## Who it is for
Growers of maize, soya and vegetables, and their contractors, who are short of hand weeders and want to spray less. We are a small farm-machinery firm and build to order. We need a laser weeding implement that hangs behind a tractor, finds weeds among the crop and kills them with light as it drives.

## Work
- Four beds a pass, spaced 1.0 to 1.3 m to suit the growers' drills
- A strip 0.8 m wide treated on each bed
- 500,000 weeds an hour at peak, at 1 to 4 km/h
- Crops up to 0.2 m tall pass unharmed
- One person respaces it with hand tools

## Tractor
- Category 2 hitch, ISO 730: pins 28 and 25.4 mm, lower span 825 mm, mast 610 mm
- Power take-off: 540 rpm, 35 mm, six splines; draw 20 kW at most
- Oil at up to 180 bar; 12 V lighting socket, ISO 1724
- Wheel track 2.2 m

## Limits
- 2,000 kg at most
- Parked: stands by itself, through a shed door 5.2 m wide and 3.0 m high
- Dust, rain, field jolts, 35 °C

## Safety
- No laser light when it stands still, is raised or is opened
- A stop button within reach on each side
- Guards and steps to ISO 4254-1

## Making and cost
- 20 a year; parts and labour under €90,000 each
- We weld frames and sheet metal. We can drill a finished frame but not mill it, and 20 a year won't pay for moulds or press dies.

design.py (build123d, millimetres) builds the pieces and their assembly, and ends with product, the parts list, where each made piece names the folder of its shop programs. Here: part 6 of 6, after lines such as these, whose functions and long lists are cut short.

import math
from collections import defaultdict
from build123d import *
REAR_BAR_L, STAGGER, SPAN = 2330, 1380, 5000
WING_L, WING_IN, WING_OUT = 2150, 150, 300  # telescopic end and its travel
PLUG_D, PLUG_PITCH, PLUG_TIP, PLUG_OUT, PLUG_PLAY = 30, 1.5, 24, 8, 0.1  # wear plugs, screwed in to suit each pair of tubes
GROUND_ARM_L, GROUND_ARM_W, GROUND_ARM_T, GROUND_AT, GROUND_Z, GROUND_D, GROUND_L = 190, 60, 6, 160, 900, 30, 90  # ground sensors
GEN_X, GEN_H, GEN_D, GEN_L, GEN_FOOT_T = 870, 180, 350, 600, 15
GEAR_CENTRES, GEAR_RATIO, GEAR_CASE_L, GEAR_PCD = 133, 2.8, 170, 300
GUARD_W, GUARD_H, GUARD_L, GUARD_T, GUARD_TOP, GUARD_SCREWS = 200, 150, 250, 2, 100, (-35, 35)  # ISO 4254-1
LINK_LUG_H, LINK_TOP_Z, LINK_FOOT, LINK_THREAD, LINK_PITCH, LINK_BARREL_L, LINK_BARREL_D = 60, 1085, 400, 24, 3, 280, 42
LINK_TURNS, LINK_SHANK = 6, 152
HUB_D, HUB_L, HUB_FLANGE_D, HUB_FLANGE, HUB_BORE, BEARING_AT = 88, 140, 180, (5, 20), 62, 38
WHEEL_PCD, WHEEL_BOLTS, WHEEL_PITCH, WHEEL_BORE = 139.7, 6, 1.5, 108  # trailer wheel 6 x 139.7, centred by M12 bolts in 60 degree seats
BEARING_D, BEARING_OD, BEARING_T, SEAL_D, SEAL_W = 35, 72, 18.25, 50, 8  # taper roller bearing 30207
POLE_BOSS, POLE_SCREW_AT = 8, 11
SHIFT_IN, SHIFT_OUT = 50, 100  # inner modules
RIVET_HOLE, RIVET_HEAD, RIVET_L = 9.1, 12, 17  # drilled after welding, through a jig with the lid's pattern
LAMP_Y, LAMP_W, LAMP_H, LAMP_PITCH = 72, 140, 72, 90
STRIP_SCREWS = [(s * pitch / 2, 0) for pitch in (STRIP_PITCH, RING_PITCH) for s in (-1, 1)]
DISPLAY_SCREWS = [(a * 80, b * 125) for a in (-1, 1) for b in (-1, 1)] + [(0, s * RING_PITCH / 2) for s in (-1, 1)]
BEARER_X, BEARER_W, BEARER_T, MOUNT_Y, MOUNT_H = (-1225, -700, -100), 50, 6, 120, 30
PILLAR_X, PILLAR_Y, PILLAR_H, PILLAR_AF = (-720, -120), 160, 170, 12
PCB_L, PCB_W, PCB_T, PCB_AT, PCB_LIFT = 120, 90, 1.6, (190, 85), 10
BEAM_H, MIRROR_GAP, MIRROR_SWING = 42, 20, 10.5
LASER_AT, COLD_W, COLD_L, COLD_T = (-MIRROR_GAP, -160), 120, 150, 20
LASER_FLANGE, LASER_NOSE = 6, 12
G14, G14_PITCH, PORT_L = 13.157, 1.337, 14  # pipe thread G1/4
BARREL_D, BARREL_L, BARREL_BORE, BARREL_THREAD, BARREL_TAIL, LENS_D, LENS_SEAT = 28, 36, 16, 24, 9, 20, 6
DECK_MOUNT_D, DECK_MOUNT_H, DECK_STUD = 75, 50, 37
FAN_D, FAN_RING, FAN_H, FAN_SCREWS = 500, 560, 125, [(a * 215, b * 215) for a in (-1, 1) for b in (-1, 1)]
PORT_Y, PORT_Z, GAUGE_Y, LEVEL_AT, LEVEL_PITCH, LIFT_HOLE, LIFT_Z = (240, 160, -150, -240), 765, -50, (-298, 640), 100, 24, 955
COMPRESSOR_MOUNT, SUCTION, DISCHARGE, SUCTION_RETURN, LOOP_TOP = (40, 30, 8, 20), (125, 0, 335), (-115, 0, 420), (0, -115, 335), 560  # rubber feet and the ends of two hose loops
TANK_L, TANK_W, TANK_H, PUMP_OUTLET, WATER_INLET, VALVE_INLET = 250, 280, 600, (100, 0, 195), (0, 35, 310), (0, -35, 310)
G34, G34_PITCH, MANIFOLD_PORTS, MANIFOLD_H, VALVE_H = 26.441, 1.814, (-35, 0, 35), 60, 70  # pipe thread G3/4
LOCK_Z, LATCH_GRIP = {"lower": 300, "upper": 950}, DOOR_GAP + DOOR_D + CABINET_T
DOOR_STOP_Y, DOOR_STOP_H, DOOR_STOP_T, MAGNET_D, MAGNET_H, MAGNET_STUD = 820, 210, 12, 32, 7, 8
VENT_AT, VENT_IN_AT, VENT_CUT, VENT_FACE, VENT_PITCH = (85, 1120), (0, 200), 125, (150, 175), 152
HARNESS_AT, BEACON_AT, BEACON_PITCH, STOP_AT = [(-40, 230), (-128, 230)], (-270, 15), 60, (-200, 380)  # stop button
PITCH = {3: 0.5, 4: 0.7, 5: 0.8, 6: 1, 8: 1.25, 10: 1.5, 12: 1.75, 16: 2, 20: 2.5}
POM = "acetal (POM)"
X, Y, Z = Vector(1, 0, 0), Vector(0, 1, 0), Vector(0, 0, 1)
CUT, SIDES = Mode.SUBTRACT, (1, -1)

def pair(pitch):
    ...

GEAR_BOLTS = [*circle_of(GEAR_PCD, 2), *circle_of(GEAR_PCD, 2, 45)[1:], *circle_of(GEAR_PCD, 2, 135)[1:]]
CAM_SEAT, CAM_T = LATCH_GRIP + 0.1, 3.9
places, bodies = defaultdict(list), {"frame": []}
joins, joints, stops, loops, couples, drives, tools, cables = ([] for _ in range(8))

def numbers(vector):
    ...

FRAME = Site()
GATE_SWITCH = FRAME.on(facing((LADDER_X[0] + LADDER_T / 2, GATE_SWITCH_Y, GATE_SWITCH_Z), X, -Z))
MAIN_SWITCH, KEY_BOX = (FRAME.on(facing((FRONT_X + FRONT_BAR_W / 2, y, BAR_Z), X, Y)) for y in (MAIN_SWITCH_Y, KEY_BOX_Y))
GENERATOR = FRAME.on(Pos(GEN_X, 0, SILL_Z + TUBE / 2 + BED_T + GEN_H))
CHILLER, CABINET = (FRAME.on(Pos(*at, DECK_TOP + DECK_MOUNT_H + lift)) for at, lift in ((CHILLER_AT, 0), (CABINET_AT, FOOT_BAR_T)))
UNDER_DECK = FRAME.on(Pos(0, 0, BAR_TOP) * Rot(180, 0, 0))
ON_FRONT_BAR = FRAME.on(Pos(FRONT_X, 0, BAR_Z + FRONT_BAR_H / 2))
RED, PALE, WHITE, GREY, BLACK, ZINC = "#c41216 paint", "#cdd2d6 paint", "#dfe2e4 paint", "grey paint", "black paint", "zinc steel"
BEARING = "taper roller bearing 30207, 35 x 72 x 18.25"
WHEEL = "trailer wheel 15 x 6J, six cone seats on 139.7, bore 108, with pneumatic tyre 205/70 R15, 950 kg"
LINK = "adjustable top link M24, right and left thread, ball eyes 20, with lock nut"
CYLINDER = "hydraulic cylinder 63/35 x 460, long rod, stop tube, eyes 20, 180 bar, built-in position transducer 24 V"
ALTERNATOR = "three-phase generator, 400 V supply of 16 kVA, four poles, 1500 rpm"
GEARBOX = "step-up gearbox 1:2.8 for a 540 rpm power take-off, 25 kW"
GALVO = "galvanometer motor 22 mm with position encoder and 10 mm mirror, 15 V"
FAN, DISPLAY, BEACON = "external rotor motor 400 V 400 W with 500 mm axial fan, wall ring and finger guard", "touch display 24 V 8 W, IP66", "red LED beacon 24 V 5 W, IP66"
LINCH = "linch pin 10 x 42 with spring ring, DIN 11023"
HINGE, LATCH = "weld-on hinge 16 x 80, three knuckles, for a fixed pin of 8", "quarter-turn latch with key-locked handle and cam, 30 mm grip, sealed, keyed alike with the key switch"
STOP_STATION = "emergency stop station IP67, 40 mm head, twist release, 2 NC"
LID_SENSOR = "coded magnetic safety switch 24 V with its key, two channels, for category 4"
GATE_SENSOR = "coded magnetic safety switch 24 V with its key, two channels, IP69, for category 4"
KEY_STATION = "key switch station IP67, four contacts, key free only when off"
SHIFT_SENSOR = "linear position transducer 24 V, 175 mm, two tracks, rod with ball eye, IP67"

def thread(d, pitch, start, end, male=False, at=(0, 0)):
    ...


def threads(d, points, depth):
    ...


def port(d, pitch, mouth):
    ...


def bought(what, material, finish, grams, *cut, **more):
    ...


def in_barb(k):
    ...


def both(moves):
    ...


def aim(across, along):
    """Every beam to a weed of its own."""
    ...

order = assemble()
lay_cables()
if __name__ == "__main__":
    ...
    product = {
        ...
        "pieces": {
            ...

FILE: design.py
            "Bolt M12x35": {"bought": "ISO4017 M12x35"},
            "Bolt M16x45": {"bought": "ISO4017 M16x45"},
            "Bolt M16x140": {"bought": "ISO4017 M16x140"},
            "Lock nut M6": {"bought": "ISO7040 M6"},
            "Lock nut M4": {"bought": "ISO10511 M4"},
            "Lock nut M8": {"bought": "ISO7040 M8"},
            "Lock nut M12": {"bought": "ISO7040 M12"},
            "Lock nut M16": {"bought": "ISO7040 M16"},
            "Lock nut M20": {"bought": "ISO7040 M20"},
            "Washer M16": {"bought": "ISO7089 M16"},
            "Washer M20": {"bought": "ISO7089 M20"},
            "Tapping screw": {"bought": "TAPPING 4.8x13"},
            "Clinch nut M4": {"bought": "CLINCH M4"},
            "Rivet nut": bought("closed-end blind rivet nut M6 with a 4 mm spacer head", "aluminium", "aluminium", 3, thread(6, PITCH[6], -4, 2 - RIVET_L)),
            "Nut M8": {"bought": "ISO4032 M8"},
            "Earth stud": {"bought": "STUD M6x16"},
            "Stud M4": {"bought": "STUD M4x12"},
            "Earth screw": bought("earth screw M6 x 10 with captive serrated lock washer, for a ring lug", "stainless steel 304", "stainless steel", 4, thread(6, PITCH[6], 0, -9, True)),
            "Set screw": {"bought": "ISO4026 M6x8"},
            "Door magnet": bought("neodymium pot magnet 32 x 7 with M5 stud, 340 N", "steel", "nickel", 42, thread(5, PITCH[5], 0, -MAGNET_STUD, True)),
            "Stand pin": bought("detent pin 16 x 80 with ring, stainless, 121 kN double shear", "stainless steel 304", "stainless steel", 180),
            "Ground sensor": bought("ultrasonic safety distance sensor M30 x 1.5, 24 V, 0.2 to 2 m, IP67", "stainless steel 304", "stainless steel", 150, thread(GROUND_D, 1.5, 0, GROUND_L - 12, True)),
            "Nut M30": bought("thin lock nut M30 x 1.5, 36 across flats", "steel", ZINC, 16, thread(GROUND_D, 1.5, 0, 5)),
            "Plug nut": bought("thin lock nut M30 x 1.5, 36 across flats", "steel", RED, 16, thread(PLUG_D, PLUG_PITCH, 0, 5)),
            "Nut M32": bought("panel lock nut M32 x 1.5, nylon", "PA6", BLACK, 6, thread(32, 1.5, 0, 7)),
            "Sensor nut": {"bought": "ISO4035 M12x1"},
            "Nut M20": bought("panel lock nut M20 x 1.5, nylon", "PA6", BLACK, 2, thread(20, 1.5, 0, 6)),
            "Nut M22": bought("panel lock nut M22 x 1.5, nylon", "PA6", BLACK, 4, thread(22, 1.5, 0, 6)),
            "Nut M40": bought("panel lock nut M40 x 1.5, nylon", "PA6", BLACK, 9, thread(40, 1.5, 0, 7)),
            "Nut M63": bought("panel lock nut M63 x 1.5, nylon", "PA6", BLACK, 22, thread(63, 1.5, 0, 8)),
            "Gland M20": bought("cable gland M20 x 1.5, nylon, IP68, with sealing ring", "PA6", BLACK, 13, thread(20, 1.5, 0, -10, True)),
            "Gland M32": bought("cable gland M32 x 1.5, nylon, IP68, with sealing ring", "PA6", BLACK, 35, thread(32, 1.5, 0, -10, True)),
            "Hood gland": bought("conduit gland M40 x 1.5 with flared boot, nylon, IP68, with sealing ring", "PA6", BLACK, 130, thread(40, 1.5, 0, -10, True)),
            "Gland M63": bought("cable gland M63 x 1.5, nylon, IP68, with sealing ring", "PA6", BLACK, 150, thread(63, 1.5, 0, -10, True)),
            "Seal screw M4x8": bought("button head screw M4 x 8 with captive bonded seal", "stainless steel 304", "stainless steel", 1.6, thread(4, PITCH[4], 0, -7, True)),

            "Seal screw M6x12": bought("button head screw M6 x 12 with captive bonded seal", "stainless steel 304", "stainless steel", 4, thread(6, PITCH[6], 0, -11, True)),
            "Seal screw M6x20": bought("button head screw M6 x 20 with captive bonded seal", "stainless steel 304", "stainless steel", 5.5, thread(6, PITCH[6], 0, -19, True)),
            "Seal screw M8x16": bought("button head screw M8 x 16 with captive bonded seal", "stainless steel 304", "stainless steel", 10, thread(8, PITCH[8], 0, -15, True)),
            "Blind nut": bought("closed-end clinch nut M5 for 2 mm sheet", "stainless steel 304", "stainless steel", 3, thread(5, PITCH[5], -1.4, 5.6)),
            "O-ring": bought("O-ring 16 x 2, EPDM", "rubber EPDM", "black rubber", 0.2),
            "Grommet": bought("open grommet for a 40 mm hole in 2 mm sheet, EPDM", "rubber EPDM", "black rubber", 4),
            "Line clamp": bought("split cable entry frame with five rubber grommet inserts, strain relief to EN 62444", "PA6", BLACK, 260),
            "Water coupling": bought("bulkhead quick coupling M20, self-sealing, with O-ring and union nuts for 10 mm hose", POM, BLACK, 25, thread(20, 1.5, 0, -10, True)),
            "Breather": bought("membrane breather M20 with desiccant, IP68", "PA6", BLACK, 10, thread(20, 1.5, 0, -10, True)),
            "Pressure gauge": bought("panel pressure gauge 63, 0 to 10 bar, back entry", "steel", BLACK, 160, thread(20, 1.5, 0, -10, True)),
            "Level gauge": bought("oil and water level gauge, 100 mm centres", "PA6", "dark grey plastic", 60, *threads(6, [(0, y) for y, _ in pair(LEVEL_PITCH)], 13)),
            "Hose barb": bought("hose fitting G1/4 with O-ring and union nut, hose 10 mm, stainless", "stainless steel 316", "stainless steel", 42, thread(G14, G14_PITCH, 0, -8, True)),
            "Screw plug": bought("screw plug G1/4 with captive seal, hexagon socket 6, stainless", "stainless steel 316", "stainless steel", 15, thread(G14, G14_PITCH, 0, -12, True)),
            "Linch pin": bought(LINCH, "steel", ZINC, 36),
            "Linch ring": bought(LINCH, "spring steel", ZINC, 7),
            "Pivot bush": bought("flanged composite bush 30 x 34 x 26, flange 42", "mild steel strip with sintered bronze and PTFE lining", "tin-plated steel", 46),
            "Bearing cup": bought(BEARING, "bearing steel 100Cr6", "ground steel", 106),
            "Bearing cone": bought(BEARING, "bearing steel 100Cr6", "ground steel", 214),
            "Shaft seal": bought("rotary shaft seal 50 x 72 x 8, type A, nbr", "rubber NBR", "black rubber", 22),
            "Axle nut": bought("self-locking shaft nut KMK 7, M35 x 1.5", "steel", ZINC, 65, thread(BEARING_D, 1.5, 0, 9)),
            "Tyre": bought(WHEEL, "rubber", "black rubber", 11500),
            "Rim": bought(WHEEL, "steel", WHITE, 9000),
            "Pole wheel": bought("magnetic pole wheel 88 x 176, 100 poles of 5 mm", "steel", BLACK, 800, *[{"male": False, "d": 6, "pitch": 1, "from": numbers(way * (HUB_D / 2 + POLE_BOSS) + Z * POLE_SCREW_AT), "to": numbers(way * (HUB_D / 2 + 0.15) + Z * POLE_SCREW_AT)} for way in (X, Y)]),
            "Speed sensor": bought("quadrature speed sensor M12 x 1, 24 V, IP68, 10 counts a pole, gap to 2.5 mm", "stainless steel 304", "stainless steel", 70, thread(12, 1, 0, 110, True)),
            "Link upper eye": bought(LINK, "steel", ZINC, 750, thread(LINK_THREAD, LINK_PITCH, 26, LINK_SHANK, True)),
            "Link lower eye": bought(LINK, "steel", ZINC, 750, thread(LINK_THREAD, LINK_PITCH, 26, LINK_SHANK, True) | {"left": True}),
            "Link barrel": bought(LINK, "steel", ZINC, 1650, thread(LINK_THREAD, LINK_PITCH, -LINK_BARREL_L / 2, 35 - LINK_BARREL_L / 2), thread(LINK_THREAD, LINK_PITCH, LINK_BARREL_L / 2, LINK_BARREL_L / 2 - 35) | {"left": True}),
            "Link lock nut": bought(LINK, "steel", ZINC, 60, thread(LINK_THREAD, LINK_PITCH, 0, 12)),
            "Cylinder barrel": bought(CYLINDER, "steel", BLACK, 9500),
            "Cylinder pipe": bought(CYLINDER, "steel", ZINC, 700),
            "Cylinder rod": bought(CYLINDER, "steel", "chrome", 12000),
            "Valve block": bought("valve block, reducing valve 70 bar, two 4/3 valves with four solenoids 24 V 20 W and manual overrides, load checks, couplers", "aluminium", GREY, 4800),
            "Alternator stator": bought(ALTERNATOR, "steel", BLACK, 105000, *[{"male": False, "d": 12, "pitch": 1.75, "from": [GEN_L / 2, y, z], "to": [GEN_L / 2 - 28, y, z]} for y, z in GEAR_BOLTS]),
            "Alternator rotor": bought(ALTERNATOR, "steel", "steel", 45000),
            "Gearbox case": bought(GEARBOX, "cast iron", BLACK, 26000, *[{"male": False, "d": 6, "pitch": 1, "from": [GEAR_CASE_L - 15, s * (GUARD_W / 2 - 2), GEAR_CENTRES + z], "to": [GEAR_CASE_L - 15, s * (GUARD_W / 2 - 16), GEAR_CENTRES + z]} for s in SIDES for z in GUARD_SCREWS]),
            "Gearbox output": bought(GEARBOX, "steel", "steel", 2000),
            "Gearbox input": bought(GEARBOX, "steel", "steel", 9000),
            "Galvanometer": bought(GALVO, "steel", "nickel", 130),
            "First mirror": bought(GALVO, "steel", "chrome", 14),
            "Second mirror": bought(GALVO, "steel", "chrome", 15),
            "Laser": bought("blue diode laser 445 nm, 100 W of light, conduction cooled", "aluminium", "#2a56b0 paint", 2200, {"male": False, "d": BARREL_THREAD, "pitch": 1, "from": [0, COLD_L / 2 + LASER_NOSE, BEAM_H - COLD_T], "to": [0, COLD_L / 2 + LASER_NOSE - BARREL_TAIL - 2, BEAM_H - COLD_T]}),
            "Focusing lens": bought("fused silica lens 20 mm, f 1000, coated for 445 nm", "glass", "clear", 2),
            "Exit window": bought("window 110 x 130 x 3, coated for 445 nm", "glass", "clear", 105),
            "Camera window": bought("window 60 x 3, coated, blocks 445 nm", "glass", "clear", 21),
            "Camera": bought("global shutter camera, Ethernet powered, with 6 mm C-mount lens", "aluminium", BLACK, 210),
            "Mirror driver": bought("two-axis galvanometer servo driver +-15 V, 6 A peak", "aluminium", "green", 140),
            "Diode driver": bought("laser diode driver 48 V 9 A, CAN, gate input, two interlock inputs", "aluminium", "aluminium", 450),
            "Computer": bought("fanless vision computer 24 V 60 W with a four-head scanner card: XY2-100, CAN and gate for each", "aluminium", BLACK, 2400),
            "Network switch": bought("Ethernet switch, 8 ports with power, 24 V", "aluminium", "dark grey paint", 400),
            "Converter": bought("converter 48 V to +-15 V, 25 A each", "aluminium", "aluminium", 900),
            "Fuse block": bought("fuse block 48 V, 80 A bus with M6 input studs, 5 ways of 15 A", "PA6", "dark grey plastic", 240),
            "Control block": bought("distribution block 24 V 10 A, 3 fused ways of 4 A and ten through terminals", "PA6", "grey plastic", 160),
            "Air cooler": bought("air to water cooler 25 W/K with two fans 24 V 6 W and union nuts for 10 mm hose", "aluminium", BLACK, 1700),
            "Stop box": bought(STOP_STATION, "PC", "yellow plastic", 190),
            "Stop head": bought(STOP_STATION, "PA6", "red plastic", 25),
            "Main switch": bought("enclosed main isolator switch 400 V 40 A, four poles, lockable, two M40 conduit glands, IP66", "PA6", "grey plastic", 1100),
            "Key box": bought(KEY_STATION, "PC", "grey plastic", 190),
            "Shift sensor": bought(SHIFT_SENSOR, "aluminium", "aluminium", 420),
            "Shift rod": bought(SHIFT_SENSOR, "stainless steel 304", "stainless steel", 55),
            "Laser supply": bought("three-phase power supply 400 V to 48 V 3200 W, with its own fans", "aluminium", "zinc steel", 3000),
            "Controller": bought("machine controller 24 V with four Ethernet ports, CAN, tilt sensor, analogue inputs and four valve outputs", "aluminium", "dark grey paint", 1800),
            "Junction box": bought("junction box IP67 with 15 keyed sockets (two of them Ethernet), 76 A terminals, two M32 and three conduit glands", "PA6", BLACK, 2200),
            "Cab box": bought("junction box IP67 with a keyed socket for the cab lead and a seven-pin 12 V lighting socket to ISO 1724", "PC", "white plastic", 340),
            "Chiller control": bought("chiller control box 400 V with motor breakers, contactors, thermostat and pressure cut-outs", "steel", GREY, 4500),
            "Evaporator": bought("brazed plate evaporator 8 kW, insulated", "stainless steel 316", BLACK, 5500, port(G34, G34_PITCH, WATER_INLET), port(16, 1.5, VALVE_INLET)),
            "Supply manifold": bought("manifold G3/4, two hose ports and a gauge port", POM, BLACK, 150, thread(G34, G34_PITCH, 0, -12, True)),
            "Return manifold": bought("manifold G3/4, two hose ports, a flow switch 24 V in each", POM, BLACK, 190, thread(G34, G34_PITCH, 0, -12, True)),
            "Expansion valve": bought("thermostatic expansion valve 7 kW with filter drier", "brass", "brass", 380, thread(16, 1.5, 0, -12, True)),
            "Condenser": bought("finned condenser coil 10 kW, 600 x 710", "aluminium", "#2b2d2f paint", 19000),
            "Compressor": bought("scroll compressor 400 V 2.5 kW, 7 kW of cooling", "steel", BLACK, 33000),
            "Pump": bought("coolant pump 400 V 550 W, 25 L/min at 3 bar", "stainless steel 304", BLACK, 11000, port(G34, G34_PITCH, PUMP_OUTLET)),
            "Tank": bought("coolant tank 40 L with filter and vented cap, filled with 34 L of glycol mix", "stainless steel 304", "stainless steel", 47000),
            "Fan ring": bought(FAN, "steel", BLACK, 9500, *threads(6, FAN_SCREWS, 14)),
            "Fan rotor": bought(FAN, "aluminium", BLACK, 2500),
            "Plate mount": bought("anti-vibration bobbin 30 x 30, M8 stud of 20 and M8 tapped end, 400 N", "steel", "black rubber", 54, thread(8, 1.25, 0, 8), thread(8, 1.25, MOUNT_H, MOUNT_H + 20, True)),
            "Compressor mount": bought("fail-safe anti-vibration mount 40 x 30, interlocked inside, two M8 studs of 20, 600 N, 120 N/mm", "steel", "black rubber", 105, thread(8, PITCH[8], 0, -COMPRESSOR_MOUNT[3], True), thread(8, PITCH[8], COMPRESSOR_MOUNT[1], COMPRESSOR_MOUNT[1] + COMPRESSOR_MOUNT[3], True)),
            "Deck mount": bought("fail-safe anti-vibration mount 75 x 50, interlocked inside, two M12 studs of 37, 3000 N, 650 N/mm", "steel", "black rubber", 620, thread(12, PITCH[12], 0, -DECK_STUD, True), thread(12, PITCH[12], DECK_MOUNT_H, DECK_MOUNT_H + DECK_STUD, True)),
            "Tray pillar": bought("hexagon pillar M6 x 170, male and female", "aluminium", "aluminium", 58, thread(6, 1, 0, -10, True), thread(6, 1, PILLAR_H, PILLAR_H - 15)),
            "Board spacer": bought("hexagon spacer M3 x 10, male and female", "brass", "nickel", 2, thread(3, 0.5, 0, -6, True), thread(3, 0.5, PCB_LIFT, PCB_LIFT - 7.5)),
            "LED bar": bought("LED bar 24 V 20 W, IP67", "aluminium", "white plastic", 450),
            "Status strip": bought("red LED warning strip 24 V 3 W, IP67", "PC", "#4a1420 plastic", 190, *threads(4, STRIP_SCREWS, 7.5)),
            "Tail lamp": bought("LED tail, stop and indicator lamp 12 V 3 W, IP67", "PC", "#e02418 plastic", 160, *threads(4, pair(LAMP_PITCH), 9)),
            "Display case": bought(DISPLAY, "aluminium", BLACK, 1100, *threads(4, DISPLAY_SCREWS, 9)),
            "Display glass": bought(DISPLAY, "glass", "#b8c6d4 plastic", 85),
            "Lid switch": bought(LID_SENSOR, "PA6", "red plastic", 110),
            "Lid key": bought(LID_SENSOR, "PA6", "red plastic", 20),
            "Gate switch": bought(GATE_SENSOR, "PA6", "red plastic", 110),
            "Gate key": bought(GATE_SENSOR, "PA6", "red plastic", 20),
            "Beacon base": bought(BEACON, "PC", "white plastic", 220, *threads(4, pair(BEACON_PITCH), 9)),
            "Beacon lens": bought(BEACON, "PC", "#c8141e plastic", 100),
            "Beacon cap": bought(BEACON, "PC", "white plastic", 30),
            "Roof plug": bought("domed blanking plug M20 x 1.5, nylon, IP68, with sealing ring", "PA6", "white plastic", 14, thread(20, 1.5, 0, -10, True)),
            "Blanking plug": bought("blanking plug M20 x 1.5, nylon, IP68, with sealing ring", "PA6", BLACK, 8, thread(20, 1.5, 0, -10, True)),
            "Filter fan": bought("cabinet filter fan 24 V 10 W, IP55", "ABS", "#a9adb0 plastic", 600, *threads(4, [(0, y) for y, _ in pair(VENT_PITCH)], 9)),
            "DIN rail": bought("top hat rail 35 x 15 x 1.5, 600 long", "steel", ZINC, 440),
            "Main breaker": bought("circuit breaker 400 V 25 A, four poles, with earth leakage trip and shunt trip", "PA6", "white plastic", 720),
            "Contactor": bought("safety contactor 400 V 25 A, coil 24 V", "PA6", "dark grey plastic", 550),
            "Branch breaker": bought("circuit breaker 400 V 10 A, three poles", "PA6", "white plastic", 360),
            "Terminal row": bought("row of rail terminals 16 mm2 76 A, with earth terminals and four 50 A fuses", "PA6", "grey plastic", 500),
            "Signal terminals": bought("row of signal terminals with four 10 A fuses and four shielded Ethernet couplers", "PA6", "grey plastic", 350),
            "Buffer": bought("capacitor buffer 24 V 40 A, 16 kJ", "aluminium", "aluminium", 2900),
            "Control supply": bought("three-phase power supply 400 V to 24 V 960 W", "PA6", "aluminium", 2400),
            "Safety relay": bought("programmable safety relay 24 V, category 4, ten two-channel inputs, three pairs of outputs", "PA6", "yellow plastic", 420),
            "Supply monitor": bought("three-phase monitor relay 400 V: voltage, frequency and phase order, two relays, CAN", "PA6", "grey plastic", 260),
            "Speed monitor": bought("safety speed monitor 24 V for a quadrature sensor, two outputs", "PA6", "yellow plastic", 300),
            "Control fuses": bought("row of fuse terminals 24 V on a 10 mm2 feed: 2 A, 6.3 A and 2 A", "PA6", "grey plastic", 140),
            "End clamp": bought("screw end clamp for a 35 mm rail, 10 wide", "PA6", "grey plastic", 18),
            "Stop button": bought("emergency stop button 22 mm, 40 mm head, twist release, 2 NC", "PA6", "red plastic", 56, thread(22, 1.5, 0, -13, True)),
            "Key switch": bought(KEY_STATION, "PA6", BLACK, 45),
            "Hinge foot": bought(HINGE, "mild steel S235", WHITE, 100),
            "Hinge leaf": bought(HINGE, "mild steel S235", WHITE, 65),
            "Gate hinge foot": bought(HINGE, "mild steel S235", RED, 100),
            "Gate hinge leaf": bought(HINGE, "mild steel S235", RED, 65),
            "Hinge pin": bought("grooved pin 8 x 80, ISO 8740, stainless", "stainless steel 304", "stainless steel", 31),
            "Latch body": bought(LATCH, "zinc", "chrome", 50, thread(22, 1.5, 0, -LATCH_GRIP, True)),
            "Latch handle": bought(LATCH, "zinc", "chrome", 190, thread(5, 0.8, -CAM_SEAT - CAM_T, 12 - CAM_SEAT - CAM_T)),
            "Latch cam": bought(LATCH, "steel", ZINC, 24),
        },
        # Each module treats a band 0.9 m wide in its lane of 1.0 to 1.3 m. From the shift sensor the controller works out the strip where an inner beam would meet its gauge wheel, and blanks it;
        #   while the sensor's two tracks disagree or are silent, it stops those beams 13 degrees outward, which clears wheel, fork and speed sensor at any shift.
        # The gauge wheels run in the tractor's own tracks, so their track is fixed.
        # Screws in tapped holes, plain nuts and the shift screws' collar nuts take threadlocker; the M16 clamp bolts are drawn to 60 Nm.
        # The corners of lids, door, gate, hood, roof and steps are welded shut, and the lens is bonded at its rim only; these seams are not drawn
        "bodies": bodies, "joins": joins, "joints": joints, "stops": stops, "loops": loops, "couples": couples, "drives": drives, "tools": tools, "order": order,
        # Rails. 400 V 23 A, three phases: generator, conduit to the lockable main switch on the front bar, conduit through the hood, main breaker, and the branch breaker of the control supply.
        #   With the main switch off, nothing in the cabinet has 400 V.
        #   The supply monitor, behind the main breaker, sends volts and hertz to the controller for the cab terminal. Outside 47 to 53 Hz (505 to 570 rpm) or 360 to 440 V it drops both contactors
        #     through the safety relay, which closes them again after 3 s within; over 60 Hz or 480 V it also trips the main breaker.
        #   Behind both contactors, 18 A: four branch breakers for the laser supplies, and one for the chiller (6 A), by the power conduit and the junction boxes.
        #   48 V, 38 A and 45 A at peak, four of them: one supply a module, a 50 A fuse, 2 x 16 mm2 (52 A in the bundle) through an M32 gland to the fuse block's bus studs.
        #     Its five 15 A ways feed the four diode drivers (9 A each) and the converter (9 A at peak).
        #   +-15 V 25 A in each module: the converter, for the four mirror drivers alone (24 A at peak).
        #   24 V 40 A, ahead of the contactors, so that it stays on after a stop or with the key off; the buffer gives the computers 20 s to shut down when the shaft stops.
        #     7 A by 10 mm2 to the control fuses: 2 A for safety relay, speed monitor and contactor coils; 6.3 A for controller, beacon, filter fans and valves; 2 A for sensors and cab terminal.
        #     Every lead behind them has 0.75 mm2 or more. 6.5 A a module, by a 10 A fuse and the control cable
        #     (2 x 2.5 and 6 x 0.5 mm2) to the control block, for computer, network switch and interlock board.
        #   12 V 1 A from the tractor's lighting socket: cab box, junction boxes, a lead to each tail lamp. It needs no power from the machine.
        #   The laser supplies run at 60% of their rating; the cabinet sheds 600 W by its two fans and its walls, 15 K over the air outside.
        #   A module's electronics shed 330 W into its air cooler: 13 K over the coolant, under 45 C in the sun. The chiller takes 6.1 kW in all.
        # Earth: the generator's star point and case, by the conduit, to the terminal row; a green lead each to backplate, door, deck and chiller floor. Modules have only 48 V and 24 V.
        # Galvanometers and their position encoders: one grey lead each to the mirror driver beside them; this has a supply lead and a data lead to the computer.
        # Lasers: an orange lead each from a diode driver, which has a fused 48 V lead and a grey lead of its own from the computer: CAN sets the current,
        #   and the gate line fires and blanks that one beam in step with its mirrors. A blue lead loops the two permit channels through the four drivers.
        # Cameras: a green lead each to the network switch, which powers them. Display: a grey lead to the computer.
        # Data: four Ethernet links, each from a port of the controller by a coupler, the signal conduit and a junction box to a module's switch. A multicore carries the controller's other signals.
        # Interlock board: LED bars, status strip, the air cooler's fans and the lid switch, a lead each; it passes the stop channels through the lid switch, and the permit channels to the drivers.
        # Stop: the buttons on both bar ends, on the cabinet and in the cab, and the four lid switches, lie on both channels of the safety relay, which is reset from the cab.
        #   A bar end's button is wired into its outer module, in series with that lid switch; on the inner modules this socket is bridged.
        #   It drops both contactors, and so lasers, mirrors, chiller fan, compressor and pump, and it cuts the valve outputs.
        # Permit: the relay's second pair of outputs also needs the key, the ladder gate shut, the driver on his seat (a switch on the cab lead), more than 0.3 km/h at the speed monitor,
        #   both flow switches and both ground sensors. So it opens within 1 s of standing still, and 150 mm above the set working height.
        #   The controller also stops the firing on tilt, heat or lost data.
        # Cylinders: two hoses each from the valve block. They move only while a button in the cab is held, with the key on, the gate shut and the seat taken; the valves' manual overrides run them back.
        #   The one key, which comes out of the key box only when off, also opens gate and cabinet: whoever climbs has it with him.
        #   The two coils and the position transducer of each, by which the controller holds its range, have a lead each to that side's junction box,
        #   as have ground sensor and shift sensor, and on the left the wheel's speed sensor (read by speed monitor and controller), the gate switch, the key box and the cab box.
        # Beacon and filter fans (in below, out above): a lead each from the controller. Compressor, pump, fan and flow switches: a lead each to the chiller control, which has a signal cable to the right junction box.
        # Coolant, inhibited glycol mix: tank, pump, supply manifold, inner module, outer module (in each the cold plates, then the air cooler), return manifold, evaporator; one loop a side, 8 L/min each.
        # Refrigerant: compressor, braided hose loop, condenser, expansion valve, evaporator, braided hose loop. On its rubber feet the compressor sways about 8 mm at 1 g, which the loops take up.
        # The cab terminal with its seat switch, the lighting lead and the two oil hoses go with the tractor, and a fully guarded drive shaft comes with the machine; none of them is drawn.
        "cables": cables,
        "stands": False, "part_of": "tractor", "mounted": ["Lower hitch pin-1", "Lower hitch pin-2", "Upper hitch pin-1"],
        "show": [
            {"move": {**both({"outer shift": WING_OUT, "inner screw": 360 * SHIFT_OUT / PITCH[16]}), "right link lock": 360 * (LINK_TURNS + 1)}, "seconds": 1.3},
            {"move": {"right link": 360 * LINK_TURNS}, "seconds": 0.6},  # the wheels are set by hand, one at a time
            {"move": {"right link": 0}, "seconds": 0.5},
            {"move": {"right link lock": 0}, "light": True, "seconds": 0.3},
            *[{"move": {**aim(across, along), **both({"wheel": 120 * k}), "power take-off": 720 * k, "chiller fan": 720 * k}, "seconds": 0.65, "steady": True}
              for k, (across, along) in enumerate(((10, -10), (-6, 10), (8, -4), (0, 0)), 1)],
            {"move": both({"outer shift": -WING_IN, "inner screw": -360 * SHIFT_IN / PITCH[16]}), "seconds": 1.2},
        ],
        "spec": {"grams": 1600000,
                 "volts": 400, "watts": 12000, "size": [None, SPAN, None], "mates": [["Hub flange-1", f"PCD {WHEEL_PCD}"]],
                 "flows": [{"of": "water", "bar": 3, "in": in_barb(0), "out": in_barb(1), "bore": 7}]},
    }
